Job coaters and furniture and machine builders still spray hanging parts by hand. The work is tiring, the film thickness varies, and trained sprayers are hard to find. They need a six-axis spray-painting robot arm that arrives ready to bolt to the booth floor and plug into its control cabinet. Parts may hang on any side of it. Most users fit one gun, and some fit a cluster. The gun's lines must not drag across wet paint. Overspray settles on everything, and the arm is wiped down daily over two shifts.

The maker is a medium-sized machinery builder with machining, sheet metal, welding, painting and assembly. Foundries, forges, moulders, gear cutters and drive suppliers are within reach.

| Need | Target or limit |
|---|---|
| Payload | 24 kg, centre of mass up to 80 mm ahead of the tool face and 50 mm off its axis |
| Reach to wrist centre | 1,730 mm |
| Parts to cover | 0.3 to 1.8 m above the floor, 1.3 m away, all round |
| Speed | 180°/s for the three main axes, 360°/s for the wrist |
| Repeatability | ±0.5 mm |
| Overrun (ISO 10218-1) | if control fails, the main axes are stopped mechanically at full load, speed and stretch |
| Mass | 400 kg at most, without cabinet |
| Feet on the floor | within 550 × 550 mm |
| Supply | 200 V AC, 2 kW on average |
| Paint and air | four paints in 6 mm hoses, changed by hand; the gun takes one paint and two air lines of 6 mm |
| Volume | 400 a year |
| Making cost | 18,000 dollars, without cabinet |

## Design

**1. What the parts ask of the arm's lengths**

The shoulder stands 150 mm ahead of the waist axis. The lower arm is 760 mm. The wrist centre lies 200 mm up and 795 mm along from the elbow, a straight distance of 820 mm. Together: 150 + 760 + 820 = 1,730 mm.

Bolted straight to the floor, the shoulder would be 505 mm high. At 1.8 m the wrist would then reach only 150 + √(1,580² − 1,295²) = 1,055 mm, short of 1,300. A 515 mm pedestal lifts the shoulder to 1,020 mm, near the middle of the parts. The reach becomes 1,524 mm at the top and 1,556 mm at the bottom.

The pedestal is welded from 100 × 100 × 4 mm tube between 20 mm plates. That is cheap and light. Its feet span 490 mm. The shoulder's 3,000 N m peak pulls hardest toward a corner with the arm upright, as it also pushes the shoulder sideways with 3,000 N m × 113 kg m / 140 kg m² = 2.4 kN. Two of the eight M12 anchors take most of it: about (3,000 + 2,400 × 1.02) / (0.48 × 2) = 5.7 kN each.

**2. Getting hoses to the gun without touching wet paint**

Hoses outside the wrist need a slack loop that swings past the gun as the wrist bends. The forearm and tool flange therefore have a 50 mm passage for the 14 mm bundle of three lines. This sets the wrist's layout:

- The roll motor sits beside its axis and drives a hollow strain-wave unit by belt.
- The bend and twist motors sit back in the forearm, with a belt under each side cover.
- A twist motor in the hand would be simpler. Set ahead of the bend axis, its 178 mm length would put the tool face at 178 mm or more instead of 100. The load would then ask for 47 + 240 N × 0.078 m = 66 N m from an axis rated at 52.

Twist therefore passes through mitre gears on the bend axis, then a 17-tooth pinion and an 83-tooth ring gear round the passage.

**3. Torque, axis by axis**

Link masses and their levers are estimates. The load is at the brief's limit and the arm is stretched level.

| Axis | Needed to hold | Rated / peak | Motor and ratio |
|---|---|---|---|
| Waist | accelerates only | 1,100 / 3,000 N m | 3 kW, 145 |
| Shoulder | about 1,110 N m | 1,100 / 3,000 | 3 kW, 145 |
| Elbow | about 380 | 412 / 1,029 | 1.5 kW, 126 |
| Roll | about 47 | 70 / 200 | 600 W, 80 |
| Bend | 240 N × 0.187 m + 2 = 47 | 52 / 107 | 400 W, 80 |
| Twist | 240 N × 0.05 m = 12 | 31 / 55 | 400 W, 35.8 |

The shoulder figure is 9.81 × (24 × 1.76 + 4 × 1.58 + 19 × 1.28 + 27 × 0.82 + 47 × 0.38). The motor gives 9.5 × 145 × 0.8 = 1,102 N m. I do without a balancer because painting keeps the arm moving and mostly folded.

The ratios also suit the speeds. The waist at 220°/s turns its motor at 5,320 rpm, of 5,500 allowed.

Planetary gearheads are cheaper, but 3 minutes of play at 1.9 m is 1.7 mm. The three main axes get cycloidal reducers, whose own bearings carry the links. The twist motor may have a planetary head, because 7.2:1 of gearing follows it.

**4. Links that carry those torques**

- **Base:** grey iron. A central column holds the waist reducer and leaves a ring-shaped room for the cables.
- **Turret and lower arm:** ductile iron. The waist's peak torque is estimated to put 130 MPa on the rims of the lower arm's openings, still to be tested. Cast aluminium would have little fatigue margin there. The arm's walls are 8 mm, thickened to 20 mm round the openings.
- **Elbow housing, forearm and wrist body:** aluminium A356, since every kilogram there loads the shoulder.

At 400 a year, sand patterns pay back and die-casting tools do not. Milling such hollow shapes from solid would break the cost aim. The castings need draft, cored rooms and a few millimetres of stock on machined faces. Lids and brackets are laser-cut. Round parts are turned.

Nine M12 screws hold the lower arm by friction: 9 × 70 kN × 0.15 × 62 mm = 5.9 kN m, against 3,000 N m.

**5. A full turn, and then a stop**

A fixed stop wastes the width of both stop and dog: 66 mm at 213 mm radius is 18°, which leaves 342°. Here the turret's dog pushes a steel slider along a pocket on to a polyurethane block, so the waist works through ±180° and stops about 2° later. The peak torque presses the block with 3,000 / 0.213 = 14 kN, or 10 MPa on 40 × 36 mm.

Shoulder and elbow have polyurethane buffers too. Spring-applied brakes in all six motors are to hold the arm when power goes, and let it stand between parts without motor current. Their torque must still be specified: the stretched arm asks for 1,110 / 145 = 7.7 N m at the shoulder motor and 380 / 126 = 3.0 at the elbow's.

**6. Keeping paint out and grease in**

A V-ring closes the gap under the turret. Lip seals close the roll joint and the tool flange. Each large motor has a shaft seal, so reducer grease stays off its windings and brake. Drum, cable box and connector room have drains.

**7. Cables and hoses that cross moving joints**

The main harness rolls in a 760 mm loop round the base's column, then loops outside past shoulder and elbow. The wrist motors' leads roll in a greased ring room round the forearm's neck, apart from the hoses. Motor leads are four separate sets, so one can be changed alone.

Paint and air come up from the floor, trail round the pedestal and reach four hand valves on the lower arm. From there a single paint line, about 2.3 m long, passes a regulator to the gun, so only that line is flushed at a colour change.

**8. Bought parts**

Servos, reducers, belts, bearings, seals, mitre gears, connectors, valves, regulator and gun are bought. The reducers are ordered with our bolt circles.

**9. Order of assembly**

1. Weld the pedestal, grind its top, then drill and paint it.
2. Fit buffers, slider, V-ring and harness into the base. Hang the turret with its reducer over it, clip the harness, and bolt the reducer from below.
3. Set both on the pedestal and lower the waist motor in.
4. Add the shoulder drive and the lower arm.
5. Build the elbow with its two drives on the bench, then bolt it on.
6. Lead the harness up, lay the wrist leads in the neck, and fit the forearm.
7. Ream the wrist body and its nose together, build the wrist, set the pinion mesh, and slide the wrist into the fork. Fix it there with the bend reducer on one side and the bearing carrier, with the twist shaft, on the other.
8. Loop the wrist belts on with the motors slid forward, then tension them.
9. Connect, grease, close the covers, mount the paint equipment and set the zeros.

**10. Service**

A fresh encoder battery plugs in before the old one comes out, so the zeros survive. Wrist belts lie under screwed covers. The main harness needs the turret lifted, because the drum has no hatch.

**11. Check against the brief**

| Target | Verdict |
|---|---|
| Payload | to be tested: the wrist holds it, with 47 of 52 N m at the bend, only 2 of them estimated. The elbow has only 412 − 380 = 32 N m to spare for purged rooms on the forearm, and that rests on estimated masses, so the links must be weighed. Stretched level, the shoulder needs about 1,110 N m: at rest that is at most 1,110 / 145 = 7.7 N m of its motor's 9.5, as gear friction helps to hold, but a steady lift takes 1,110 / (145 × 0.8) = 9.6. The motor's heat over a painting shift must be measured with the purged rooms fitted; if it is too high, the shoulder needs a larger motor or a balancer |
| Reach | met, 1,730 mm |
| Parts covered | met by the arm, 1,524 mm at the worse height, waist ±180°; the supply hoses' trail round the pedestal is to be tested at both ends of the turn |
| Speed | met by the drives' ratings: 200°/s at the slowest main axis, 410°/s at the slowest wrist axis; but lifting the stretched load at 180°/s takes 9.6 N m at 4,350 rpm, to be checked on the shoulder motor's torque curve |
| Repeatability | to be tested |
| Overrun | missed at all three main axes: ½ × 177 kg m² × (3.84 rad/s)² = 1,300 J at the waist, against about 360 J in its block, so about half speed; ½ × 32 kg m² × (3.84 rad/s)² = 236 J at the elbow, against about 200 J in its block. All three axes need stops of longer stroke, such as hydraulic shock absorbers, sized for full speed with the motor still pushing. They may cost some swing at shoulder and elbow but none of the waist's ±180°, and links and anchors must be worked out for their blow |
| Mass | met as drawn, 339.5 kg estimated; the purged rooms, new stops and thicker corner must stay within the 60 kg left |
| Feet on the floor | met, 490 × 490 mm; plugs, cables and hoses stand out beyond them |
| Supply | 200 V met; 2 kW average to be tested |
| Paint and air | met: four valves, and three lines through the wrist |
| Volume | the processes suit it: sand castings, laser-cut sheet and turned parts; the shop's hours for 400 a year are still to be added up |
| Cost | not costed; served by sand castings, tube pedestal, stock mitre gears and no balancer. Parts and labour, with the open changes, must be priced against the 18,000 dollars |
| Gun's lines off wet paint | not shown: they run inside neck and wrist, but between these their slack hangs about 60 mm below the forearm. Its sweep must be worked out, and the slack guided higher if it can touch a part |
| Overspray, wiping, two shifts | seals and paintwork to be tested; the lives of reducers and belts to be worked out |

Trade-offs I accept, except the first, the third and the last, which must be cured:

- The motors have no purged enclosure, so the arm must not work where flammable vapour can gather. Solvent paint makes such vapour, so all live parts need rooms purged with air and held above booth pressure (IEC 60079-2), which adds mass and cost. The encoders' battery stays live when that air is off, so its circuit must be intrinsically safe.
- With hoses fitted, the controller must keep roll plus twist within ±180°, and limit the bend where the gun would meet the forearm.
- The shoulder, elbow and roll cable loops bend tighter than usual at the ends of travel, and are wear parts. As a new main harness means lifting the turret, they need wider loops or cable rated for such bends, then a flex test.
- Wrist body and nose are replaced as a pair.
- The hardest blow that the front shoulder buffer can take is estimated to put 274 MPa on one corner of the turret, against a yield of 320. That corner must be thickened until the new stop's blow puts at most 320 / 1.5 = 213 MPa on it.

Open points, as none of these changes is in the model that follows: the stops, the turret's corner, the purged rooms, the battery's circuit and the cable loops hold up its release.

design.py (build123d, millimetres) builds the pieces and their assembly, and ends with product, the parts list, where each made piece names the folder of its shop programs. Its other words: bodies: what moves as one, the first standing still; joins: how the copies of a body hold; joints: a tree, each at 0 in the pose drawn; stops: copies that meet at the end of a range; couples: gears, screws, belts and cables; followers: pushed along until they touch; order: each copy with the way it comes from, and how far; show: about six seconds of the product at work; stands: false if it is held, hung or bolted down; mounted: what a wall, door or bench holds; pushed: stays until it is moved on; yearly: how many are made in a year; spec: the ratings, loads, sizes and flows of such a product; drives: what moves each axis; tools: tool points with their payload; unit: two parts of one bought reducer or screw; harnesses: wires and cables with their ends, holds and runs, cut to length; tolerances: datums, sizes and fits that matter, by piece. Part 1 of 5:

FILE: design.py
"""Six-axis spray-painting arm, payload 24 kg, reach 1730 mm, with a hollow wrist, on a welded pedestal."""
import math
from collections import defaultdict
from functools import cache
from typing import NamedTuple

from build123d import *


# ---------------------------------------------------------------- axes
SHOULDER_X, SHOULDER_Z = 150, 505
LOWER_ARM, ELBOW_OFFSET, FOREARM, FLANGE_X = 760, 200, 795, 100
POSE = dict(S=46, L=-24, U=64, R=65, B=-55, T=0)
RANGE = dict(S=(-180, 180), L=(-105, 155), U=(-160, 86), R=(-200, 200), B=(-150, 150), T=(-455, 455))  # each from the link before: U swings the forearm overhead and backward, and L carries it further
CENTRE, SHOULDER, ELBOW, ROLL, WRIST = (0, 0), (SHOULDER_X, SHOULDER_Z), (0, LOWER_ARM), (0, ELBOW_OFFSET), (FOREARM, 0)
OVERTRAVEL = dict(S=2, L=0.5, U=2)  # from the controller's limits to the buffers
PASSAGE = 50

# ---------------------------------------------------------------- shop standards
STOCK, DRAFT, LEAD_IN, PILOT_PLAY, PRESS = 3, 1.5, 0.5, 0.04, 0.03
JOURNAL_FIT, HOUSING_FIT, LIGHT_FIT, SLIDING_FIT = 0.01, -0.02, -0.01, -0.01  # m5, N7, M6 and g6: one ring of each ball bearing is pressed, the other slides
DOWEL_PLAY = 0.02  # a hole that a dowel slides in is reamed so much over size
PITCH = {3: 0.5, 4: 0.7, 5: 0.8, 6: 1, 8: 1.25, 10: 1.5, 12: 1.75, 16: 2, 20: 1.5, 25: 1.5}
CLEARANCE = {3: 3.4, 4: 4.5, 5: 5.5, 6: 6.6, 8: 9, 10: 11, 12: 13.5, 16: 18}
CAP_HEAD = {3: (5.5, 2.5), 4: (7, 3), 5: (8.5, 4), 6: (10, 5), 8: (13, 6), 10: (16, 8), 12: (18, 10), 16: (24, 14)}  # ISO 4762 head and key
DRILL_POINT = 140
LOCK_NUT = {5: (8, 4.7), 6: (10, 5.2)}  # ISO 7040 flats and height of the hexagon
WASHER = {8: (8.4, 16, 1.6), 12: (13, 24, 2.5), 16: (17, 30, 3)}  # ISO 7089, 300 HV
O_RING, GLAND_DEPTH, GLAND_WIDTH = 2, 1.5, 2.6  # squeezed 25%, groove filled to 81%
LID, PANEL, TOOLING_HOLE = 3, 4, 6
# Each buffer is struck squarely and backed by its casting; its drive's peak torque puts less than 10 MPa on it.
WAIST_BUFFER, ELBOW_BUFFER, BUFFER_BACK = (40, 36, 50), (52, 24, 36), 4  # width, height and length of the blocks, and the steel back of the second
SHOULDER_BUFFER_D, SHOULDER_BUFFER_HEIGHTS, BUFFER_STUD, BUFFER_SHIM = 63, (25, 50), (10, 18), 2  # behind and before the arm


def polar(radius, angle, about=CENTRE):
    return about[0] + radius * math.cos(math.radians(angle)), about[1] + radius * math.sin(math.radians(angle))


def circle_of(count, pcd, start=0, about=CENTRE):
    return [polar(pcd / 2, start + 360 * k / count, about) for k in range(count)]


def corners(width, height, about=CENTRE):
    return [(about[0] + i * width / 2, about[1] + j * height / 2) for i, j in ((-1, -1), (1, -1), (1, 1), (-1, 1))]


def oblong(u0, u1, v0, v1, radius):
    return [(u0, v0, radius), (u1, v0, radius), (u1, v1, radius), (u0, v1, radius)]


# ---------------------------------------------------------------- bought drives
class Cycloid(NamedTuple):
    """A two-stage cycloidal reducer; lengths count from the seat of its flange toward the output."""
    flange_d: float
    flange: float
    body_d: float
    rear: float
    front: float
    carrier_d: float
    output: float
    case_m: int
    case_pcd: float
    carrier_m: int
    carrier_pcd: float
    motor_gap: float
    shaft_d: float
    shaft: float


RV125 = Cycloid(221, 22, 186, 22, 48, 160, 58, 10, 204, 12, 124, 55, 22, 50)
RV42 = Cycloid(159, 18, 132, 18, 40, 118, 48, 6, 145, 8, 92, 45, 19, 40)
CASE_SCREWS, CARRIER_SCREWS, CASE_START, CARRIER_BORE = 12, 9, 15, 20  # the reducers are ordered with these bolt rings and this grease way
SERVO_SQUARE, SERVO_PILOT, SERVO_PCD, SERVO_FLANGE = 130, 110, 145, 12
MAIN_SERVO, ELBOW_SERVO = 185, 160
SERVO_SPIGOT, SERVO_SEAL = 5, (28, 40, 7)  # height of the pilot, and the DIN 3760 seal in it that keeps the reducer's grease from windings and brake
POWER_SOCKET, ENCODER_SOCKET = (28, 76, 90), (16, 54, 20)  # thread, mouth from the axis, and from the motor's tail
POWER_PLUG, ENCODER_PLUG = (34, 20, 42), (21, 13, 28)  # shell, elbow above the mouth, length of the outlet
SMALL_SQUARE, SMALL_PILOT, SMALL_PCD, SMALL_FLANGE, SMALL_SHAFT = 60, 50, 70, 7, 14
SMALL_SERVOS = dict(Roll=(140, 70, 30), Wrist=(114, 88, 30), Twist=(178, 115, 23))  # length with brake and encoder, sockets behind the face, shaft
ROLL_UNIT_D, ROLL_PILOT, ROLL_PCD, ROLL_OUTPUT_D, ROLL_OUTPUT_PCD, ROLL_INPUT_D = 170, 130, 156, 90, 72, 62
BEND_UNIT_D, BEND_PILOT, BEND_PCD, BEND_OUTPUT_D, BEND_OUTPUT_PCD = 88, 68, 79, 54, 38
BELT_PITCH, BELT_WIDTH, BELT_BACK, PITCH_LINE, PULLEY_WIDTH = 5, 10, 1.7, 0.57, 16  # HTD 5M
GROOVE_DEPTH, GROOVE_R, GROOVE_TIP_R, GROOVE_FLARE = 2.16, 1.6, 0.48, 6  # the HTD 5M groove
PULLEY_TEETH, BELT_TAKE_UP, BEND_PULLEYS, TWIST_PULLEYS = (3.5, 14.5), 3, (24, 30), (44, 30)  # teeth at the wrist and at the motor
SLIDE_BACK, SLIDE_FORWARD = 3, 8  # from the taut place; forward gives a wrist belt 16 mm of slack, and 13 lift it over a flange
MITRE_KEY, INPUT_KEY, PULLEY_KEY, SERVO_KEY = (4, 14), (4, 18), (5, 14), (6, 18)  # DIN 6885 width and length
MITRE_MODULE, MITRE_TEETH, MITRE_BORE, MITRE_HUB, MITRE_FRONT, MITRE_BACK = 1.5, 25, 12, 22, 13.5, 28
MITRE_PLAY = 0.02  # of the mitre gear on the pinion shaft, which goes on inside the wrist
PINION_TEETH, RING_TEETH, TWIST_MODULE, BACKLASH = 17, 83, 1, 0.005  # of each gear, once the pair is lapped and the mesh is set: about one minute of arc at the flange
PINION_Y = TWIST_MODULE * (PINION_TEETH + RING_TEETH) / 2


def pulley_radius(teeth):
    return teeth * BELT_PITCH / (2 * math.pi) - PITCH_LINE


def belt_centres(length, teeth_a, teeth_b):
    straight = length - BELT_PITCH * (teeth_a + teeth_b) / 2
    return round((straight + math.sqrt(straight ** 2 - 8 * (pulley_radius(teeth_a) - pulley_radius(teeth_b)) ** 2)) / 4, 1)


# ---------------------------------------------------------------- pedestal
PEDESTAL, PEDESTAL_TOP, PEDESTAL_PLATE, PEDESTAL_FACED = 515, 400, 20, 19.5
TUBE, TUBE_WALL, TUBE_CORNER, LEG_PITCH = 100, 4, 8, 290
LEG, RAIL = PEDESTAL - PEDESTAL_PLATE - PEDESTAL_FACED, LEG_PITCH - TUBE
FOOT_PLATE, FOOT_PLATE_PITCH = 160, 330
ANCHORS = [(55, -45), (-45, 55)]

# ---------------------------------------------------------------- base
FOOT, FOOT_PITCH, FOOT_HEIGHT, FOOT_RELIEF, FOOT_PAD = 375, 335, 22, 4, 90
DRUM_R, DRUM_WALL, DRUM_TOP = 192, 12, 163
BASE_FLOOR, CLIP_SEAT, BOX_FLOOR = 26, 27, 17  # the floor carries the column: 36 MPa at the shoulder's peak torque
FOOT_DOWELS = corners(260, FOOT_PITCH)
COLUMN_R, COLUMN_ROOM_R, COLUMN_CEILING = 96, 82, 140
BOX_REAR, BOX_HALF, BOX_TOP, BOX_WALL = -302, 130, 133, 12
PLATE_SCREWS = [(y, z) for y in (-122, 0, 122) for z in (10.5, 126.5)]
SOCKETS = [(-82, 68), (-12, 68)]
SOCKET_CUTOUT, SOCKET_SCREWS, SOCKET_HEIGHT, HOOD_HEIGHT = (36, 66), (32, 83), 28, 52  # heavy-duty housing, size 10 B
HOOD_GLAND, RING_TERMINAL, LOCK_WASHER = 24, 0.8, 0.6
EARTH_AT, EARTH_BAR_AT, EARTH_BAR, EARTH_BAR_SCREWS = polar(118, 192), (-47, 68), 8, [(0, -25), (0, 25)]
DOG_R, DOG, DOG_SCREWS, DOG_PAD = 213, (26, 46, 12), [(0, -11.5), (0, 11.5)], 185
STOP_POCKET, STOP_POCKET_WIDTH, STOP_BED_HALF, SLIDER_FOOT, SLIDER_NOSE, SLIDER_PLAY = (115, 151), 44, 125, 40, 20, 1
SLIDER_TRAVEL = math.ceil((SLIDER_NOSE + DOG[1]) / 2 + polar(DOG_R, OVERTRAVEL["S"])[1])
BOARD_AT, BOARD_SIZE, BOARD_HOLES, BOARD_THICK, STANDOFF = (68, 68), (84, 90), (74, 80), 1.6, 10
BATTERY_BOX, BATTERY_BOX_X, BATTERY_BOX_HEIGHT = (48, 250), -278, 71
BATTERY_BOX_SCREWS = [(13, -114), (-13, 114)]
BATTERY_BOX_FEET, BATTERY_BOX_FOOT = [(-8, -109), (8, 109)], 9  # screws inside the box hold it while its lid is off
BATTERY_BOX_PAD, BASE_USER_SOCKET, AIR_INLETS = -25, (86, 22), [(-40, 18), (-70, 18)]
BATTERY_LEAD, BATTERY_AT = (BATTERY_BOX_X + 7, 56), (3, -2)
LOOP_R, FLOOR_CLIPS, TURRET_CLIP = 142, (228, 305), 325

# ---------------------------------------------------------------- turret
SKIRT_R, SKIRT_BOTTOM, SKIRT_TOP, TURRET_R, DECK = 227, 166, 183, 168, 280
WAIST_MOTOR_Z = 273
WAIST_SEAT = WAIST_MOTOR_Z - RV125.motor_gap
WAIST_OUTPUT = WAIST_SEAT - RV125.output
WAIST_BOSS_R, GALLERY_R, GALLERY_TOP = 128, 157, 266
RING_R, RING_FACE, PLATE_FACE, RING_RIM, SHOULDER_SEAT = 130, 70, 73, 120, 90
SHOULDER_MOTOR_Y = SHOULDER_SEAT - RV125.motor_gap
MOTOR_PLATE_SCREWS = circle_of(12, RV125.case_pcd, 0)
DOG_HOLES = [polar(DOG_R, a) for a in (165, *range(-150, 0, 30))]
SIDE_PAD, SIDE_PAD_HOLES, TIE_PAD, TIE_PAD_SCREWS = -172, corners(80, 32, (0, 253)), Pos(-104, -149, 264) * Rot(0, 0, -13), [(-7, 0), (7, 0)]
ZERO_BLOCK_ANGLE, ZERO_BLOCK_R, ZERO_BLOCK_SCREWS = -164, 220, [(0, -6), (0, 6)]
CABLE_BOX = [(135, 266, 14), (-96, 266, 40), (-212, 72, 240), (-212, -72, 150), (-128, -140, 100), (-52, -158, 6), (-84, -60, 30), (-84, 128, 12), (135, 128, 14)]
CABLE_BOX_FLOOR, CABLE_BOX_WALL = 240, 13
POST_WEB, POST_WEB_FOOT = oblong(-42, -16, 112, 202, 8), 208  # under the shoulder's rear buffer; the harness loop passes below it
DECK_SCREWS = [(8, 259.5), (-117, 218), (-158, 149), (-193, 79), (-205.5, 3), (-171.5, -93), (-76, -145), (-90.5, 40), (-90.5, 180)]
DECK_COVER_END, DECK_COVER_SIDE, DECK_LAP = 56, 205, 8  # beyond these the box has a cast roof
HARNESS_OUTLET, OUTLET_TOP = (102, 236), 303
BRACKET_AT, BRACKET_HEADING, BRACKET_Z, BRACKET_KINK = (-145, 123), -75, 298, 14
BRACKET_LENGTH, BRACKET_HEIGHT, BRACKET_BAR, BRACKET_THICK, BRACKET_KINK_AT = 312, 94, 46, 8, 174
BRACKET_BOSSES, BRACKET_BOSS_D, BRACKET_BEND_R = [(-110, 112), (-22, -122)], 38, 15
DECK_GLAND, BOX_CLIP_SCREWS = polar(LOOP_R, 292), [(-150, 66), (-20, 222)]
CONDUIT_AT, CONDUIT_WALL, CONDUIT_LENGTH, CONDUIT_LEAN = [(2, 272), (136, 272)], 266, (280, 325), (2, 5)
CONDUIT_CLAMP, CONDUIT_CLAMP_SCREWS = (58, 30, 42), [(-20, 0), (20, 0)]  # DIN 3015-1, group 4
HOOD_AT, HOOD_HEADING, HOOD_LENGTH, HOOD_SCREWS = (-142, -46), -58, 76, [(12, -9), (64, -9)]
SPARE_OUTLET = (26, 17)

# ---------------------------------------------------------------- lower arm: height, rear, front, inner and outer face, corner radius
ARM_ROWS = [(30, -98, 98, 127, 176, 12), (110, -100, 52, 127, 190, 14), (180, -107, 10, 130, 208, 16), (230, -112, -6, 134, 215, 16), (320, -117, -14, 135, 215, 16),
            (450, -119, -15, 135, 215, 16), (525, -119, -8, 133, 215, 16), (580, -106, 2, 122, 192, 16), (640, -90, 24, 105, 162, 16), (690, -76, 54, 91, 142, 14), (745, -72, 72, 84, 134, 12)]
ARM_ROOM = [(135, -102, 34, 128, 197, 15), *ARM_ROWS[2:-2], (662, -84, 36, 99, 152, 15)]
ARM_WALL, ARM_INNER, ARM_OUTER = 8, 135, 215
ARM_BEAD, ARM_BEAD_SPAN = 20, (262, 494)  # the inner wall is this thick round and between its openings
ARM_OPENINGS, ARM_OPENING_D = [(-62, 443), (-66, 312)], 54
ARM_TOOLING = {(-70, 120): (195, 126), (15, 131): (198, 123), **dict.fromkeys(ARM_OPENINGS, (ARM_OUTER + 2, ARM_OUTER - ARM_WALL - 1)), (-56, 668): (152, 92)}  # it is screwed down beside both hubs and in the middle
ARM_FOOT_R, ARM_FOOT_RIM, ARM_FOOT_FACE = 124, 123, 180
ARM_HEAD_R, ARM_HEAD_RIM, ARM_HEAD_FACE = 91, 80, 138
SHOULDER_LID, ELBOW_LID = (180, 166), (142, 128)  # diameter and screw circle
ARM_CLIPS, ARM_HOSE_CLIP = [(-72, 380), (-72, 480)], (-76, 250)
VALVE_BLOCK_AT, VALVE_BLOCK_SCREWS = (-102, 470), [(0, -48), (0, 48)]
# Where the arm meets its buffers at the two ends of a range: the place, from the joint's axis, and the heading of that face
SHOULDER_STOPS, ELBOW_STOPS = [((-112.8, 168, 240), 184.5), ((-4.8, 170, 235), 10)], [((-20, 85, -128), 180), ((8, 85, -128), 0)]
SHOULDER_ZERO, ELBOW_ZERO = (0, 143), (-12, -113)  # at an axis's zero a gauge pin passes from one link into the next
ZERO_PLATE_AT, ZERO_PLATE_X, ZERO_PLATE_SCREWS = (110, 608), 20, [(0, -9), (0, 9)]
ARM_ACCESSORY_HOLES = [(-94, 478), (-32, 490), (-94, 268), (-32, 280)]
SHOULDER_LUG_FRONT, SHOULDER_LUG_SCREW = 34, (134, 164)

# ---------------------------------------------------------------- elbow housing
BARREL_R, BARREL_FACE, BARREL_RIM, ELBOW_SEAT = 107, -38, 78, 58
ELBOW_MOTOR_Y = ELBOW_SEAT - RV42.motor_gap
HOUSING_SIDE = [(-64, 76, 20), (0, -60, 20), (78, -70, 20), (219, 72, 40), (219, 140, 14), (14, 140, 30)]
HOUSING_ROOM = [(22, 80, 6), (80, 80, 12), (86, -20, 8), (112, -20, 8), (206, 75, 12), (206, 102, 12), (142, 102, 30), (92, 126, 40), (22, 126, 10)]
HOUSING_NEAR, HOUSING_FAR, HOUSING_WALL = -35, 70, 13
HAUNCH_ROWS = [(56, -33, -12, 118, 138, 8), (108, -42, 0, 116, 148, 14), (152, -58, 14, 122, 164, 20)]  # it leads the roll barrel's load into the near wall
ROLL_BARREL_R, ROLL_REAR, ROLL_SEAT, ROLL_RIM, ROLL_FLANGE, ROLL_OUTPUT = 93, 140, 190, 240, 26, 228
ROLL_BELT, ROLL_PULLEY_X, POD_SLOT = 350, 160, 82
ROLL_MOTOR = (belt_centres(ROLL_BELT, 30, 48), ELBOW_OFFSET)
POD_REAR, POD_INNER, POD_OUTER, GUARD_REAR, ROLL_MOTOR_LAND = 144, 44, 118, 64, SMALL_SQUARE / 2 + 1
POD_SIDE = oblong(POD_REAR - STOCK, 198, ELBOW_OFFSET - 51, ELBOW_OFFSET + 51, 8)
POD_SCREWS = corners(39, 92, (169.5, ELBOW_OFFSET))
HATCH = [(104, -8, 8), (136, 0, 8), (190, 56, 8), (190, 96, 8), (104, 96, 8)]
HATCH_OPENING = [(116, -2, 14), (178, 61, 24), (178, 84, 12), (116, 84, 26)]
HATCH_SCREWS, USER_SOCKET, AIR_OUTLET = [(112, 2), (182, 60), (182, 88), (112, 88)], (134, 36), (160, 70)
SIDE_GLAND, ROLL_GLAND, ELBOW_GLAND, WRIST_GLAND, STOP_LUG_TOP = (138, 72), (88, 104), (40, -8), (190, 86), 96
LOOP_GLAND, LOOP_GLAND_PAD, LOOP_GUIDE, LOOP_GUIDE_SCREWS = (221.5, ELBOW_OFFSET), 97, 12, [polar(ROLL_PCD / 2, a) for a in (45, 180, 315)]
LOOP_GLAND_BOSS = [(-26, -16, 0), (16, -16, 16), (16, 16, 16), (-26, 16, 0)]  # it runs back into the pod, which feeds it
STOP_PAD_AT, STOP_PAD_Z, STOP_PAD_SCREWS = (-20, 60), -122, [(-18.5, 0), (18.5, 0)]
REGULATOR_PAD, REGULATOR_PAD_SCREWS = 297, [(160, -20), (200, -20)]
HOSE_CLIP = (86, 205)
SLEEVE_SCREWS = circle_of(3, 66, 60)

# ---------------------------------------------------------------- forearm
FORK_R, FORK_SLOPE, FORK_HALF, FORK_RIM = 56, -11, 92, 11
FORK_SIDE = [(298, 6, 25), (470, 6, 200), (*polar(FORK_R * math.sqrt(2), FORK_SLOPE - 45, WRIST), 50), (*polar(FORK_R * math.sqrt(2), FORK_SLOPE + 45, WRIST), 50), (490, 116, 260), (298, 116, 50)]
PRONG_INNER, FAR_PRONG_INNER, BEND_SEAT, CARRIER_SEAT, MOTOR_SEAT, TWIST_SEAT = 56, 77, -64, 84, 78, 85
CHANNEL_REAR, CHANNEL_ROOF, ARCH_FRONT = 314, 33, 530
NECK_ROWS = [(236, -76, 76, -76, 76, 75), (262, -76, 76, -74, 82, 66), (288, -80, 80, -73, 106, 48), (330, -86, 86, -66, 110, 34), (390, -86, 86, -36, 110, 24), (450, -86, 86, -8, 108, 18), (515, -86, 86, 4, 100, 16)]
NECK_R, NECK_REAR, SHROUD_REAR = 83, 223, 230
LOOP_CORE_R, LOOP_SHROUD_R, LOOP_FLOOR, LOOP_EXIT, LEAD_GROMMET_D = 47.5, 66.5, 302, 60, 16  # machined and greased ring room in which the wrist motors' leads roll
ROLL_SEAL, LOOP_STOCK = (155, 175, 8), 2  # the seal shuts the ring room
ROLL_LOOP_R = (LOOP_CORE_R + LOOP_SHROUD_R) / 2
ROLL_ZEROS, BEND_ZERO, TWIST_ZERO = [(202, 3), (256, 3)], (51, 0), (57, 17)  # gauge pin holes; the roll axis takes a bridge with two pins
NECK_PAD, NECK_PAD_HOLES = -86, [(286, 46), (286, 58), (286, 70)]
NECK_SCREWS, NECK_DOWEL = [polar(ROLL_OUTPUT_PCD / 2, side + a) for side in (0, 180) for a in (-38, 0, 38)], (0, ROLL_OUTPUT_PCD / 2)
NECK_DOWEL_DEPTH = 9  # the dowel is pressed into the forearm, and slides into the roll reducer
BEND_BELT, TWIST_BELT, WRIST_MOTOR_Z, MOTOR_PLATE = 975, 850, 72, 5
BEND_MOTOR, TWIST_MOTOR = [(round(FOREARM - math.sqrt(belt_centres(belt, *teeth) ** 2 - WRIST_MOTOR_Z ** 2), 1), WRIST_MOTOR_Z) for belt, teeth in ((BEND_BELT, BEND_PULLEYS), (TWIST_BELT, TWIST_PULLEYS))]
SLIDE_PLATE, SLIDE_SCREWS = [(-40, -50, 8), (47, -50, 8), (47, 18, 8), (33, 31, 8), (-34, 31, 8), (-56, 19, 8), (-56, -10, 8)], [(-41, 12), (-24, -43), (32, -43)]
MOTOR_WINDOW = oblong(-SMALL_SQUARE / 2 - SLIDE_BACK - 2, SMALL_SQUARE / 2 + SLIDE_FORWARD + 2, -SMALL_SQUARE / 2 - 2, SMALL_SQUARE / 2 + 2, 8.5)
COVER_RIM, COVER_HEIGHT, COVER_WALL = 4, 22, 3.5
COVER_PANEL = [(*FORK_SIDE[0][:2], FORK_SIDE[-1][2]), *FORK_SIDE[1:]]
COVER_SCREWS = [(318, 12.5), (410, 11.5), (497, 6.4), (570, -7.6), (655, -23.9), (745, -41.2), (844, -9.5), (760, 58.2), (682, 73.2), (602, 88.6), (523, 103.9), (427, 110.5), (326, 104.5)]
WIRE_LID, WIRE_LID_AT = (140, 106), (386, 0)
WIRE_LID_SCREWS = corners(120, 96, WIRE_LID_AT)

# ---------------------------------------------------------------- wrist and gun
WRIST_R, WRIST_REAR, WRIST_FACE, NOSE_FACE, CAP_FACE = 53, 38, 62, 86, 94
EAR_SEAT, EAR_INNER, BOSS_R, BOSS_INNER, BOSS_FACE = -52, -40, 35, 24.5, 75
EAR_SCREWS, EAR_DOWEL = circle_of(6, BEND_OUTPUT_PCD, 30), (-BEND_OUTPUT_PCD / 2, 0)
PINION = (PINION_Y, 0)
PINION_BOSS_R = 22
ECCENTRIC_D, ECCENTRIC_STUB_D, ECCENTRIC_SHOULDER, ECCENTRIC_END, THROW = 32, 20, 73.5, 80, 0.4
ECCENTRIC_AT, ECCENTRIC_FLAT, MESH_SCREW = (PINION_Y, THROW), 2, 16
MESH_SCREWS = [(ECCENTRIC_END - 3, THROW + hand * 7) for hand in (-1, 1)]
NOSE_SCREWS, NOSE_DOWELS = circle_of(6, 96, 30), circle_of(2, 96, 60)
CROSS_ROLLER, EAR_BEARING, INPUT_BEARING, TAIL_BEARING, PINION_BEARING = (60, 76, 8), (45, 58, 7), (15, 28, 7), (10, 19, 5), (12, 28, 8)
ROLLER_X, PINION_BEARING_X, INPUT_SEAL_SEAT, INPUT_BEARING_Y, TAIL_BEARING_Y = 76, 31, 81.5, 83, 30
FLANGE_D, FLANGE_PCD, FLANGE_SHOULDER = 70, 60, 65  # the holes stand midway between hose passage and rim; the shoulder bears on the roller's inner ring
FLANGE_SCREWS, FLANGE_DOWELS = circle_of(8, FLANGE_PCD, 22.5), circle_of(4, FLANGE_PCD, 45)[:2]
FRONT_SEAL, REAR_SEAL, INPUT_SEAL = (FLANGE_D, 78, 5), (55, 65, 5), (17, 25, 3)
CAP_BORE, CAP_BOSS = FLANGE_D + 1, FRONT_SEAL[1] + 8  # the cap goes on over the flange's head
GUN_SHEET, GUN_DROP, GUN_X, GROMMET_D, GUN_SCREWS = 5, 48, 172, 22, [(-10, 0), (10, 0)]
GUN_SLOT = (5, 4)  # the second dowel's slot points at the first dowel, so it only clocks the bracket
REGULATOR_SHEET, REGULATOR_Y, REGULATOR_AT, REGULATOR_SCREWS = 4, -48, (84, 322), [(-14, 0), (14, 0)]
REGULATOR_CLIP = (71, 250)

# ---------------------------------------------------------------- bundles that the clips and glands close on
TRUNK_D, SLEEVED_D, CONDUIT_D, BRANCH_D, LEADS_D, POD_LEADS_D, HOSES_D, PAINT_HOSES_D, LOOP_D = 19, 24, 30, 12.5, 8.5, 5, 14, 15.5, 18
CLIP_BAND, CLIP_WIDTH = 2, 14
CONDUIT_STUB, CONDUIT_BUSH, CONDUIT_ELBOW, CONDUIT_SPOUT = CONDUIT_CLAMP[1] / 2, 12, 27, 70
SLEEVE = "grey conduit 17"


# ================================================================ sketches and bodies
def plane(axis, level):
    """The plane square to an axis; its coordinates are the other two, in alphabetical order."""
    return {"X": Plane.YZ.offset(level), "Y": Plane.XZ.offset(-level), "Z": Plane.XY.offset(level)}[axis[-1]]


def point(axis, at, level):
    return plane(axis, level).from_local_coords(at)


def direction(side):
    return Vector(*(float(side[0] + "1") * (side[1] == a) for a in "XYZ"))


def rounded_corners(polygon, inset=0, least=0.0):
    """Start, middle and end of each corner of an anticlockwise polygon of (u, v, radius), moved inward by inset."""
    spots, arcs = [Vector(u, v) for u, v, _ in polygon], []
    for k, spot in enumerate(spots):
        a, b = (spot - spots[k - 1]).normalized(), (spots[(k + 1) % len(spots)] - spot).normalized()
        turn = math.atan2(a.cross(b).Z, a.dot(b))
        hand, inward = math.copysign(1, turn), Vector(-a.Y - b.Y, a.X + b.X).normalized()
        corner = spot + inward * (inset / math.cos(turn / 2))
        radius = max(polygon[k][2] - hand * inset, least) if polygon[k][2] else 0
        back = radius * math.tan(abs(turn) / 2)
        arcs.append((corner - a * back, corner + inward * (hand * radius * (1 / math.cos(turn / 2) - 1)), corner + b * back))
    return arcs


def outline(polygon, inset=0):
    arcs, edges = rounded_corners(polygon, inset, 2 if inset else 0), []
    for k, (start, middle, end) in enumerate(arcs):
        if (start - arcs[k - 1][2]).length > 1e-6:
            edges.append(Edge.make_line(arcs[k - 1][2], start))
        if (end - start).length > 1e-6:
            edges.append(Edge.make_three_point_arc(start, middle, end))
    return Face(Wire(edges))


def prism(axis, polygon, start, end, inset=0, draft=0, edge=0):
    """An outline extruded between two levels; with draft it narrows toward the end, with edge both rims are rounded."""
    first = plane(axis, start) * outline(polygon, inset)
    if draft:
        last = plane(axis, end) * outline(polygon, inset + abs(end - start) * math.tan(math.radians(draft)))
        return Solid.make_loft([first.outer_wire(), last.outer_wire()], ruled=True)
    solid = Solid.extrude(first, direction("+" + axis) * (end - start))
    ends = solid.faces().sort_by(getattr(Axis, axis))
    return solid.fillet(edge, ends[0].edges() + ends[-1].edges()) if edge else solid


def spun(axis, at, profile):
    """A profile of (radius, level) or (radius, level, corner radius), revolved about an axis."""
    frame = Plane(point(axis, at, 0), x_dir=(0, 0, -1) if axis != "Z" else (1, 0, 0), z_dir=direction("+" + axis))
    return Solid.revolve(frame * (Plane.XZ * outline([(*p, 0)[:3] for p in profile])), 360, Axis(frame.origin, frame.z_dir))


def rod(axis, at, d, start, end, bore=0):
    return spun(axis, at, [(bore / 2, start), (d / 2, start), (d / 2, end), (bore / 2, end)])


def block(x0, x1, y0, y1, z0, z1, edge=0):
    solid = Solid.make_box(x1 - x0, y1 - y0, z1 - z0, Plane((x0, y0, z0)))
    return solid.fillet(edge, solid.edges()) if edge else solid


def sculpted(axis, rows, wall=0, sections=22):
    """A smooth body through rows of (level, u0, u1, v0, v1, corner radius); with wall, the room inside it."""
    rates = [[(q - p) / (b[0] - a[0]) for p, q in zip(a, b)] for a, b in zip(rows, rows[1:])]
    slopes = [rates[0], *([2 * p * q / (p + q) if p * q > 0 else 0 for p, q in zip(a, b)] for a, b in zip(rates, rates[1:])), rates[-1]]
    wires = []
    for i in range(sections):
        level = rows[0][0] + (rows[-1][0] - rows[0][0]) * i / (sections - 1)
        k = max(j for j in range(len(rows) - 1) if rows[j][0] <= level)
        h = rows[k + 1][0] - rows[k][0]
        t = (level - rows[k][0]) / h
        row = [(1 + 2 * t) * (1 - t) ** 2 * a + t * (1 - t) ** 2 * h * p + t * t * (3 - 2 * t) * b + t * t * (t - 1) * h * q for a, b, p, q in zip(rows[k], rows[k + 1], slopes[k], slopes[k + 1])]
        wires.append((plane(axis, level) * outline(oblong(*row[1:]), wall)).outer_wire())
    return Solid.make_loft(wires)


def remove(*solids):
    add(solids, mode=Mode.SUBTRACT)


def blend(piece, solid, radius):
    """Adds a body to the piece, with a fillet where the two meet."""
    before = piece.part
    add(solid)
    fillet(new_edges(before, solid, combined=piece.part), radius)


# ================================================================ machined features
class Cut(NamedTuple):
    """A feature cut from one side, between two levels along that side's axis. A slanted hole has a place of its own."""
    kind: str
    name: str
    side: str
    at: list
    size: float
    top: float
    floor: float
    place: Location = Location()
    core: float = 0


def land(name, side, polygon, top, floor):
    return Cut("land", name, side, polygon, 0, top, floor)


def recess(name, side, at, d, top, floor):
    return Cut("recess", name, side, [at], d, top, floor)


def seat(name, side, at, d, top, floor):
    """An H7 bore with a lead-in chamfer."""
    return Cut("seat", name, side, [at], d, top, floor)


def annulus(name, side, at, inner_d, outer_d, top, floor):
    """A ring groove in a face, or the room round a journal."""
    return Cut("annulus", name, side, [at], outer_d, top, floor, core=inner_d)


def spotfaced(name, side, spots, d, top, floor):
    return Cut("spotface", name, side, spots, d, top, floor)


def drilled(name, side, spots, d, top, floor):
    return Cut("drill", name, side, spots, d, top, floor)


def reamed(name, side, spots, d, top, floor):
    return Cut("ream", name, side, spots, d, top, floor)


def tapped(name, side, spots, m, top, floor):
    return Cut("tap", name, side, spots, m, top, floor)


def motor_seat(name, side, face, floor):
    """The pilot bore of a large motor, with a gland for the O-ring under its flange."""
    gland_floor = face + math.copysign(GLAND_DEPTH, floor - face)
    return [recess(name + " gland", side, CENTRE, SERVO_PILOT + 2 * GLAND_WIDTH, face, gland_floor), seat(name + " pilot", side, CENTRE, SERVO_PILOT, gland_floor, floor)]


def grease_ports(side, spots, top, floor):
    """M6 ports that are drilled on into a gear case."""
    return [tapped("grease ports", side, spots, 6, top, top + math.copysign(8, floor - top)), drilled("grease ways", side, spots, 4, top, floor)]


def carrier_grease(name, side, at, face, outside):
    """A port through a link to the bore of a reducer's carrier, with an O-ring between them: fresh grease must pass the gears to reach the motor's side."""
    inward = math.copysign(1, outside - face)
    return [recess(name + " O-ring gland", side, at, CARRIER_BORE + 2 * GLAND_WIDTH, face, face + inward * GLAND_DEPTH),
            tapped(name + " grease port", side, [at], 6, face + inward * GLAND_DEPTH, outside + inward * 3)]


def tap_drill(cut):
    """Diameter and depth of the hole under a thread or a reamer."""
    depth = abs(cut.top - cut.floor)
    return (round(cut.size - 0.1, 1), depth + 1) if cut.kind == "ream" else (round(cut.size - PITCH[cut.size], 1), depth + 2 * PITCH[cut.size])


def point_length(d):
    return d / 2 / math.tan(math.radians(DRILL_POINT / 2))


def machine(cuts):
    """Cuts the features out of the piece that is being built: faces and seats first, then the holes."""
    faces, holes = [], []
    for cut in cuts:
        axis, r, depth = cut.side[1], cut.size / 2, abs(cut.top - cut.floor)
        if cut.kind == "land":
            faces.append(prism(axis, cut.at, cut.floor, cut.top))
            continue
        if cut.kind == "annulus":
            faces.append(rod(axis, cut.at[0], cut.size, *sorted((cut.top, cut.floor)), cut.core))
            continue
        if cut.kind == "seat":
            wall = [(r + LEAD_IN, 0), (r, LEAD_IN), (r, depth), (0, depth)]
        elif cut.kind == "drill":
            wall = [(r, 0), (r, depth), (0, depth + point_length(cut.size))]
        elif cut.kind in ("tap", "ream"):
            core, deep = tap_drill(cut)
            wall = [(r, 0), *([(r, depth), (core / 2, depth), (core / 2, deep)] if cut.kind == "tap" else [(r, deep)]), (0, deep + point_length(core))]
        else:
            wall = [(r, 0), (r, depth), (0, depth)]
        profile = [(radius, cut.top - float(cut.side[0] + "1") * down) for radius, down in [(0, 0), *wall]]
        (holes if cut.kind in ("drill", "tap", "ream") else faces).extend(cut.place * spun(axis, at, profile) for at in cut.at)
    for tools in filter(None, (faces, holes)):
        remove(*tools)


def buffer_seats(joint, hand, stops, heights):
    """Where a joint's two buffers stand, facing the lower arm at the ends of its overtravel; hand is 1 if the arm is the link that moves."""
    return [Rot(0, hand * (limit + beyond * OVERTRAVEL[joint]), 0) * Pos(at) * Rot(0, -90 - heading, 0) * Pos(0, 0, -height) for limit, beyond, (at, heading), height in zip(RANGE[joint], (-1, 1), stops, heights)]


def buffer_holes(seats, m, length):
    return [tapped("buffer studs", "+Z", [CENTRE], m, 0, -length - 2 * PITCH[m])._replace(place=place) for place in seats]


class Turned(NamedTuple):
    """A round piece along Z. Outside and inside are steps of (diameter, from, to); a bore that starts above the lower end is blind."""
    outside: list
    inside: list = []
    chamfer: float = LEAD_IN


def contour(steps, chamfer, hand):
    """(radius, z) along turned steps, every proud corner chamfered; hand is 1 outside and -1 inside."""
    spots = []
    for k, (d, start, end) in enumerate(steps):
        falls = [hand * (d - steps[j][0]) / 2 if 0 <= j < len(steps) else 2 * chamfer for j in (k - 1, k + 1)]
        first, last = [min(chamfer, max(fall, 0) * 0.6) for fall in falls]
        spots += [(d / 2 - hand * first, start), (d / 2, start + first)] if first else [(d / 2, start)]
        spots += [(d / 2, end - last), (d / 2 - hand * last, end)] if last else [(d / 2, end)]
    return spots


def turned(shape):
    outside = contour(shape.outside, shape.chamfer, 1)
    inside = contour(shape.inside, LEAD_IN, -1) or [(0, outside[0][1]), (0, outside[-1][1])]
    if inside[0][1] > outside[0][1]:
        inside[:2] = [(0, outside[0][1]), (0, inside[0][1]), (inside[1][0], inside[0][1])]
    return spun("Z", CENTRE, outside + inside[::-1])


class Bend(NamedTuple):
    """A bend on a flat blank; what lies left of the line folds up by the angle."""
    start: tuple
    end: tuple
    angle: float
    radius: float


def k_factor(bend, thickness):
    return 0.38 if bend.radius <= thickness else 0.43


def folded(blank, thickness, bends):
    solid = Solid.extrude(blank, (0, 0, thickness))
    for bend in bends:
        along = (Vector(bend.end) - Vector(bend.start)).normalized()
        across = Vector(-along.Y, along.X)
        allowance = math.radians(abs(bend.angle)) * (bend.radius + k_factor(bend, thickness) * thickness)
        root, tip = [Plane(Vector(bend.start) + across * (way * allowance / 2), x_dir=along, z_dir=across) for way in (-1, 1)]
        hinge = Axis(root.origin + Vector(0, 0, thickness + bend.radius if bend.angle > 0 else -bend.radius), along)
        beyond = [Solid.make_box(2000, 2000, 1000, Plane(side.from_local_coords((-1000, -1000, 0)), along, across)) for side in (root, tip)]
        legs = [leg for leg in solid.intersect(beyond[0]).solids() if leg.distance_to(Edge.make_line(bend.start, bend.end)) < 1e-5]
        stays, swings = Compound(solid.cut(*legs).solids()), Compound([part for leg in legs for part in leg.intersect(beyond[1]).solids()])
        knees = [Solid.revolve(face, abs(bend.angle), hinge if bend.angle > 0 else hinge.reverse()) for leg in legs for face in leg.faces() if abs(root.to_local_coords(face.center()).Z) < 1e-5]
        solid = stays.fuse(*knees, *swings.translate(across * -allowance).rotate(hinge, bend.angle).solids(), tol=1e-5).solid()
    return solid


def moved(spots, about, heading=0):
    return [polar(math.hypot(*spot), math.degrees(math.atan2(spot[1], spot[0])) + heading, about) for spot in spots]


def shifted(polygon, by):
    return [(u + by[0], v + by[1], radius) for u, v, radius in polygon]


def blank(polygon, *holes):
    """A flat blank with groups of round holes, each (places, diameter)."""
    with BuildSketch() as sketch:
        add(outline(polygon))
        for spots, d in holes:
            with Locations(*spots):
                Circle(d / 2, mode=Mode.SUBTRACT)
    return sketch.face()


def spur_outline(teeth):
    """Involute teeth of 20 degrees, the first on the x axis."""
    pitch, angle = TWIST_MODULE * teeth / 2, math.radians(20)
    base, root, tip = pitch * math.cos(angle), pitch - 1.25 * TWIST_MODULE, pitch + TWIST_MODULE

    def half(r):
        roll = math.acos(min(base / r, 1))
        return math.degrees((math.pi * TWIST_MODULE / 2 - BACKLASH) / (2 * pitch) + math.tan(angle) - angle - math.tan(roll) + roll)

    edges, low = [], max(base, root)
    for k in range(teeth):
        middle = 360 * k / teeth
        for way in (-1, 1):
            edges.append(Edge.make_three_point_arc(*(polar(r, middle + way * half(r)) for r in (low, pitch, tip))))
            if low > root:
                edges.append(Edge.make_line(*(polar(r, middle + way * half(low)) for r in (root, low))))
        edges.append(Edge.make_line(polar(tip, middle - half(tip)), polar(tip, middle + half(tip))))
        edges.append(Edge.make_line(polar(root, middle + half(low)), polar(root, middle + 360 / teeth - half(low))))
    return Face(Wire(edges))


# ================================================================ pedestal
def pedestal_tube(length):
    with BuildPart() as piece:
        with BuildSketch():
            RectangleRounded(TUBE, TUBE, TUBE_CORNER)
            RectangleRounded(TUBE - 2 * TUBE_WALL, TUBE - 2 * TUBE_WALL, TUBE_CORNER - TUBE_WALL, mode=Mode.SUBTRACT)
        extrude(amount=length)
    return piece.part


def make_pedestal_leg():
    return pedestal_tube(LEG)


def make_pedestal_rail():
    return pedestal_tube(RAIL)

def flat_piece(face, thickness, cuts=()):
    with BuildPart() as piece:
        extrude(face, thickness, dir=(0, 0, 1))
        machine(cuts)
    return piece.part


PEDESTAL_TOP_CUTS = [land("robot's seat", "+Z", [(*p, 32) for p in corners(PEDESTAL_TOP + 60, PEDESTAL_TOP + 60)], PEDESTAL_PLATE, PEDESTAL_FACED),
                     tapped("foot bolts", "+Z", corners(FOOT_PITCH, FOOT_PITCH), 16, PEDESTAL_FACED, -4), reamed("dowel holes", "+Z", FOOT_DOWELS[2:], 12, PEDESTAL_FACED, -1)]


def pedestal_top_blank():
    return blank([(*p, 6) for p in corners(PEDESTAL_TOP, PEDESTAL_TOP)], ([CENTRE], 160))  # opening to the waist screws


def make_pedestal_top():
    return flat_piece(pedestal_top_blank(), PEDESTAL_PLATE, PEDESTAL_TOP_CUTS)


def pedestal_foot_blank():
    inward = (LEG_PITCH - FOOT_PLATE_PITCH) / 2
    return blank([(*p, 6) for p in corners(FOOT_PLATE, FOOT_PLATE)], ([(inward, inward)], 24))  # the leg's vent


PEDESTAL_FOOT_CUTS = [drilled("anchors", "+Z", ANCHORS, CLEARANCE[12], PEDESTAL_PLATE, -1)]


def make_pedestal_foot():
    return flat_piece(pedestal_foot_blank(), PEDESTAL_PLATE, PEDESTAL_FOOT_CUTS)


# ================================================================ base
def clip_reach(d):
    """From a P-clip's screw to the middle of its eye."""
    return d / 2 + CLIP_BAND + 8


FLOOR_CLIP_SCREWS = [polar(LOOP_R + 10 - clip_reach(TRUNK_D), angle) for angle in FLOOR_CLIPS]
BASE_DRAINS = circle_of(4, 2 * LOOP_R)
BOX_DRAINS = [(-250, y) for y in (-90, 90)]
STOP_POCKET_END = SLIDER_TRAVEL + SLIDER_FOOT / 2 + WAIST_BUFFER[2]
WAIST_BUFFERS = [Pos(-DOG_R, hand * STOP_POCKET_END, STOP_POCKET[0]) * Rot(0, 0, 90 + 90 * hand) for hand in (-1, 1)]
WAIST_BUFFER_SCREW, WAIST_BUFFER_BUSH = (0, 12), 15
POCKET_R, ZERO_MATE_AT = 10.5, polar(ZERO_BLOCK_R + 31, ZERO_BLOCK_ANGLE)
STOP_POCKET_OUTLINE = [(*p, POCKET_R) for p in corners(STOP_POCKET_WIDTH, 2 * STOP_POCKET_END, (-DOG_R, 0))]
BASE_CUTS = [
    drilled("tooling holes", "-Z", BASE_DRAINS, TOOLING_HOLE, FOOT_RELIEF, BASE_FLOOR + 1),
    *[land("foot pad", "-Z", [(*p, 30) for p in corners(130, 130, at)], -STOCK, 0) for at in corners(FOOT - FOOT_PAD, FOOT - FOOT_PAD)],
    spotfaced("carrier screw seats", "-Z", [*circle_of(CARRIER_SCREWS, RV125.carrier_pcd), CENTRE], 22, COLUMN_CEILING - 10, COLUMN_CEILING),
    recess("column top", "+Z", CENTRE, 200, WAIST_OUTPUT + 4 + STOCK, WAIST_OUTPUT + 4),
    seat("carrier pilot", "+Z", CENTRE, RV125.carrier_d, WAIST_OUTPUT + 4, WAIST_OUTPUT),
    land("battery box land", "+Z", oblong(BOX_REAR - 30, BATTERY_BOX_X + 27, -160, 160, 26), BOX_TOP + STOCK, BOX_TOP),
    spotfaced("foot bolt seats", "+Z", corners(FOOT_PITCH, FOOT_PITCH), 32, FOOT_HEIGHT + 2, FOOT_HEIGHT),
    spotfaced("clip seats and bare earth land", "+Z", [*FLOOR_CLIP_SCREWS, EARTH_AT], 30, CLIP_SEAT + 4, CLIP_SEAT),
    land("stop pocket", "+Z", STOP_POCKET_OUTLINE, *STOP_POCKET[::-1]),
    tapped("buffer screws", "+Z", [(-DOG_R, hand * (STOP_POCKET_END - WAIST_BUFFER_SCREW[1])) for hand in (-1, 1)], 6, STOP_POCKET[0], STOP_POCKET[0] - 12),
    tapped("zero block screws", "+Z", moved(ZERO_BLOCK_SCREWS, ZERO_MATE_AT, ZERO_BLOCK_ANGLE), 5, STOP_POCKET[1], STOP_POCKET[1] - 11),
    *carrier_grease("waist", "+Z", CENTRE, WAIST_OUTPUT, COLUMN_CEILING),
    drilled("carrier screws", "+Z", circle_of(CARRIER_SCREWS, RV125.carrier_pcd), CLEARANCE[12], WAIST_OUTPUT, COLUMN_CEILING - 1),
    drilled("foot bolts", "-Z", corners(FOOT_PITCH, FOOT_PITCH), CLEARANCE[16], 0, FOOT_HEIGHT + 2),
    drilled("connector room drains", "-Z", BOX_DRAINS, TOOLING_HOLE, FOOT_RELIEF, BOX_FLOOR + 1),
    reamed("dowel holes", "-Z", FOOT_DOWELS, 12, 0, FOOT_HEIGHT + 3),
    drilled("battery lead", "+Z", [BATTERY_LEAD], 20, BOX_TOP, BOX_TOP - BOX_WALL - 2),
    tapped("battery box screws", "+Z", moved(BATTERY_BOX_FEET, (BATTERY_BOX_X, 0)), 6, BOX_TOP, BOX_TOP - 14),
    tapped("clip screws", "+Z", FLOOR_CLIP_SCREWS, 6, CLIP_SEAT, CLIP_SEAT - 12),
    tapped("earth screw", "+Z", [EARTH_AT], 5, CLIP_SEAT, CLIP_SEAT - 11),
    land("connector face", "-X", oblong(-165, 165, -30, 170, 32), BOX_REAR - STOCK - 1, BOX_REAR),
    tapped("connector plate screws", "-X", PLATE_SCREWS, 5, BOX_REAR, BOX_REAR + 11),
]


@cache
def base_casting():
    lean = math.tan(math.radians(1)) * DRUM_TOP
    inner = DRUM_R - DRUM_WALL
    with BuildPart() as piece:
        add(spun("Z", CENTRE, [(0, FOOT_RELIEF), (DRUM_R, FOOT_RELIEF), (DRUM_R - lean, DRUM_TOP, 2), (0, DRUM_TOP)]))
        blend(piece, prism("Z", [(*p, 20) for p in corners(FOOT, FOOT)], FOOT_RELIEF, FOOT_HEIGHT + 2, draft=DRAFT), 4)
        blend(piece, prism("Z", oblong(BOX_REAR - STOCK - 1, -100, -BOX_HALF - 1, BOX_HALF + 1, 5), FOOT_RELIEF, BOX_TOP + 2, draft=1), 4)
        sweep_in = [(-190, BOX_HALF - 1, 0), (-137, BOX_HALF + 2, 60), (-108, 156, 0)]
        add(prism("Z", [(x, -y, radius) for x, y, radius in sweep_in] + sweep_in[::-1], FOOT_HEIGHT, BOX_TOP + 2, draft=1))
        for at in corners(FOOT - FOOT_PAD - 1, FOOT - FOOT_PAD - 1):
            add(prism("Z", [(*p, 20) for p in corners(FOOT_PAD, FOOT_PAD, at)], FOOT_RELIEF, -STOCK, draft=3))
        # bed of the waist stop, and the foot of the waist's zero mark
        add(prism("Z", oblong(-251, -150, -STOP_BED_HALF, STOP_BED_HALF, 22), BOX_TOP, STOP_POCKET[1], draft=3))
        remove(prism("Z", STOP_POCKET_OUTLINE, STOP_POCKET[0] + STOCK, STOP_POCKET[1], inset=STOCK))
        # room for the harness loop round the column
        remove(spun("Z", CENTRE, [(COLUMN_R, BASE_FLOOR, 8), (inner, BASE_FLOOR, 16), (inner, DRUM_TOP + 1), (COLUMN_R, DRUM_TOP + 1)]))
        add(rod("Z", CENTRE, 2 * COLUMN_R, DRUM_TOP, WAIST_OUTPUT + 4 + STOCK))
        remove(spun("Z", CENTRE, [(0, 0), (COLUMN_ROOM_R + 2, 0), (COLUMN_ROOM_R, COLUMN_CEILING - 2, 6), (0, COLUMN_CEILING - 2)]))
        for at in (*FLOOR_CLIP_SCREWS, EARTH_AT):
            add(spun("Z", at, [(0, BASE_FLOOR - 1), (13, BASE_FLOOR - 1), (11, CLIP_SEAT + 2), (0, CLIP_SEAT + 2)]))
        # connector room, and its window into the drum
        room = prism("X", oblong(BOX_WALL - BOX_HALF + 2, BOX_HALF - BOX_WALL - 2, BOX_FLOOR, BOX_TOP - BOX_WALL, 8), BOX_REAR - 10, -120)
        bed = prism("Y", [(-260, BOX_TOP - BOX_WALL, 0), (-244, STOP_POCKET[0] - 10, 8), (-100, STOP_POCKET[0] - 10, 0), (-100, BOX_TOP, 0), (-260, BOX_TOP, 0)], -BOX_HALF, BOX_HALF)
        remove(room - [bed, rod("Z", CENTRE, 2 * DRUM_R - 4, 0, DRUM_TOP)], prism("X", oblong(-105, -25, BASE_FLOOR + 6, 96, 12), -200, -135))
    return piece.part


def finished(casting, cuts):
    with BuildPart() as piece:
        add(casting)
        machine(cuts)
    return piece.part


def make_base():
    return finished(base_casting(), BASE_CUTS)


SLIDER_HALF, SLIDER_HEIGHT = (STOP_POCKET_WIDTH - SLIDER_PLAY) / 2, SKIRT_BOTTOM - SLIDER_PLAY - STOP_POCKET[0]
SLIDER_STEPS = [oblong(-40, 40, SLIDER_NOSE / 2, 32, 10.5), oblong(-40, 40, -32, -SLIDER_NOSE / 2, 10.5), oblong(DOG[0] / 2 + 1, 36, -28, 28, 10.5), oblong(-36, -DOG[0] / 2 - 1, -28, 28, 10.5)]
STOP_SLIDER_CUTS = [land("side of the nose", "+Z", step, SLIDER_HEIGHT, WAIST_BUFFER[1]) for step in SLIDER_STEPS]


def stop_slider_block():
    return block(-SLIDER_HALF, SLIDER_HALF, -SLIDER_FOOT / 2, SLIDER_FOOT / 2, 0, SLIDER_HEIGHT)


def make_stop_slider():
    """The turret's dog pushes it along its pocket on to a buffer, so the waist stops just past half a turn either way. The skirt keeps it in."""
    return finished(stop_slider_block(), STOP_SLIDER_CUTS)


WAIST_DOG_CUTS = [tapped("screws", "+Z", DOG_SCREWS, 12, DOG[2], -4)]


def waist_dog_blank():
    return blank([(*p, 3) for p in corners(*DOG[:2])])


def make_waist_dog():
    return flat_piece(waist_dog_blank(), DOG[2], WAIST_DOG_CUTS)


CONNECTOR_PLATE_CUTS = [tapped("socket screws", "+Z", [p for at in SOCKETS for p in corners(*SOCKET_SCREWS, at)], 4, PANEL, -2), tapped("earth bar screws", "+Z", moved(EARTH_BAR_SCREWS, EARTH_BAR_AT), 4, PANEL, -2)]


def connector_plate_blank():
    with BuildSketch() as sketch:
        add(blank(oblong(1 - BOX_HALF, BOX_HALF - 1, FOOT_RELIEF, BOX_TOP, 4), (PLATE_SCREWS, CLEARANCE[5]), (corners(*BOARD_HOLES, BOARD_AT), CLEARANCE[3])))
        with Locations(*SOCKETS):
            RectangleRounded(*SOCKET_CUTOUT, 3, mode=Mode.SUBTRACT)
    return sketch.face()


def make_connector_plate():
    return flat_piece(connector_plate_blank(), PANEL, CONNECTOR_PLATE_CUTS)


BATTERY_BOX_OUTLINE = [(*p, 6) for p in corners(*BATTERY_BOX)]
BATTERY_BOX_CUTS = [land("underside", "-Z", oblong(-45, 45, -160, 160, 32), -2, 0), land("lid face", "+Z", oblong(-45, 45, -160, 160, 32), BATTERY_BOX_HEIGHT + 2, BATTERY_BOX_HEIGHT),
                    tapped("lid screws", "+Z", BATTERY_BOX_SCREWS, 6, BATTERY_BOX_HEIGHT, BATTERY_BOX_HEIGHT - 19), drilled("foot screws", "-Z", BATTERY_BOX_FEET, CLEARANCE[6], 0, BATTERY_BOX_FOOT + 0.5),
                    land("socket pad", "-X", oblong(-130, 150, -20, 60, 32), BATTERY_BOX_PAD - 2, BATTERY_BOX_PAD),
                    tapped("user socket", "-X", [BASE_USER_SOCKET], 20, BATTERY_BOX_PAD, BATTERY_BOX_PAD + 11), tapped("air inlets", "-X", AIR_INLETS, 10, BATTERY_BOX_PAD, BATTERY_BOX_PAD + 11)]


@cache
def battery_box_casting():
    with BuildPart() as piece:
        add(prism("Z", BATTERY_BOX_OUTLINE, -2, BATTERY_BOX_HEIGHT + 2, draft=1))
        add(prism("Z", oblong(BATTERY_BOX_PAD - 2, -10, -90, 106, 3), -2, 42, draft=1))
        remove(prism("Z", [(-18, -119, 3), (5, -119, 3), (5, -106, 8), (18, -106, 3), (18, 119, 3), (-5, 119, 3), (-5, 106, 8), (-18, 106, 3)], -3, BATTERY_BOX_HEIGHT + 3))
        add([prism("Z", [(*p, 4) for p in corners(28, 24, at)], -2, BATTERY_BOX_FOOT) for at in BATTERY_BOX_FEET])
    return piece.part


def make_battery_box():
    return finished(battery_box_casting(), BATTERY_BOX_CUTS)


def set_back(thickness, radius=None):
    """From the line of a square bend, of radius one thickness unless given, to the outside of the other leg."""
    bend = Bend(CENTRE, CENTRE, 90, radius or thickness)
    return bend.radius + thickness - math.pi / 4 * (bend.radius + k_factor(bend, thickness) * thickness)


LID_FOLD, LID_LIP = BATTERY_BOX[1] / 2 + 2 * LID - 1 - set_back(LID), 15
BATTERY_LID_BENDS = [Bend((-hand * BATTERY_BOX[0] / 2, hand * LID_FOLD), (hand * BATTERY_BOX[0] / 2, hand * LID_FOLD), -90, LID) for hand in (-1, 1)]


def battery_lid_blank():
    """Both ends are turned down, and have two holes each for cable ties."""
    return blank([(*p, 2) for p in corners(BATTERY_BOX[0], 2 * (LID_FOLD + LID_LIP))], (BATTERY_BOX_SCREWS, CLEARANCE[6]), (corners(28, 2 * (LID_FOLD + LID_LIP - 4.5)), 3))


def make_battery_lid():
    return bent_piece(battery_lid_blank(), LID, BATTERY_LID_BENDS)


def make_encoder_board():
    return flat_piece(blank([(*p, 0) for p in corners(*BOARD_SIZE)], (corners(*BOARD_HOLES), 3.2)), BOARD_THICK)


# ================================================================ turret
BRACKET_FOOT, BRACKET_SPLAY, BRACKET_SET_BACK = 52, 7, set_back(BRACKET_THICK, BRACKET_BEND_R)
BRACKET_BENDS = [Bend((BRACKET_LENGTH, 0), (-BRACKET_SPLAY, 0), -90, BRACKET_BEND_R), Bend((BRACKET_KINK_AT, BRACKET_HEIGHT), (BRACKET_KINK_AT, 20), -BRACKET_KINK, BRACKET_BEND_R)]
BRACKET_PLACE = Pos(*BRACKET_AT, BRACKET_Z + BRACKET_SET_BACK) * Rot(0, 0, BRACKET_HEADING) * Rot(90, 0, 0)
BRACKET_CUTS = [drilled("bolt holes", "+Z", BRACKET_BOSSES, CLEARANCE[12], BRACKET_Z + BRACKET_THICK, BRACKET_Z - 1)._replace(place=BRACKET_PLACE.inverse())]


def shipping_bracket_blank():
    """The folded arm is hoisted by its two holes."""
    top = BRACKET_HEIGHT - BRACKET_SET_BACK
    under, end = top - BRACKET_BAR, BRACKET_LENGTH
    return blank([(0, under + 6, 20), (-BRACKET_SPLAY, 16, 20), (-BRACKET_SPLAY, -BRACKET_FOOT, 8), (46, -BRACKET_FOOT, 8), (46, under, 10), (end - 68, under, 10), (end - 68, -BRACKET_FOOT, 8), (end, -BRACKET_FOOT, 8), (end, top, 8), (0, top, 8)],
                 ([(27, top - 22), (end - 22, top - 22)], 24))


def bent_piece(face, thickness, bends):
    with BuildPart() as piece:
        add(folded(face, thickness, bends))
    return piece.part


def make_shipping_bracket():
    return finished(folded(shipping_bracket_blank(), BRACKET_THICK, BRACKET_BENDS), BRACKET_CUTS)


TURRET_CLIP_SCREW = polar(120, TURRET_CLIP)
ZERO_BLOCK_AT = polar(ZERO_BLOCK_R, ZERO_BLOCK_ANGLE)
WAIST_GREASE = [(-77, -30), (77, -30)]
RING_LUG_TOP, LUG_PLUGS = 660, [(SHOULDER_X - 22, 104), (SHOULDER_X + 22, 104)]
TURRET_TOOLING = [polar(DOG_R, -45), polar(DOG_R, -135), (28, 226)]  # the third also drains the cable box
SHOULDER_BUFFERS = [Pos(SHOULDER_X, 0, SHOULDER_Z) * place for place in buffer_seats("L", 1, SHOULDER_STOPS, [height + BUFFER_SHIM for height in SHOULDER_BUFFER_HEIGHTS])]
SKIRT_CAST, RING_PAD_FACE = SKIRT_BOTTOM - STOCK, RING_FACE - 2
RING_PAD_HOLES = [polar(121, angle, SHOULDER) for angle in (94, 80, 62)]
TURRET_CUTS = [
    drilled("tooling holes", "-Z", TURRET_TOOLING[:2], TOOLING_HOLE, SKIRT_CAST, SKIRT_TOP + 1),
    drilled("tooling holes", "+Z", TURRET_TOOLING[2:], TOOLING_HOLE, CABLE_BOX_FLOOR, 196),
    recess("face for the waist seal and the dog", "-Z", CENTRE, 2 * SKIRT_R + 6, SKIRT_CAST, SKIRT_BOTTOM),
    recess("boss face", "-Z", CENTRE, 2 * WAIST_BOSS_R + 8, SKIRT_TOP - STOCK, SKIRT_TOP),
    recess("reducer seat", "-Z", CENTRE, RV125.flange_d + 1, SKIRT_TOP, WAIST_SEAT),
    seat("reducer pilot", "-Z", CENTRE, RV125.body_d, WAIST_SEAT, WAIST_SEAT + RV125.rear + 2),
    tapped("reducer screws", "-Z", circle_of(CASE_SCREWS, RV125.case_pcd, CASE_START), 10, WAIST_SEAT, WAIST_SEAT + 21),
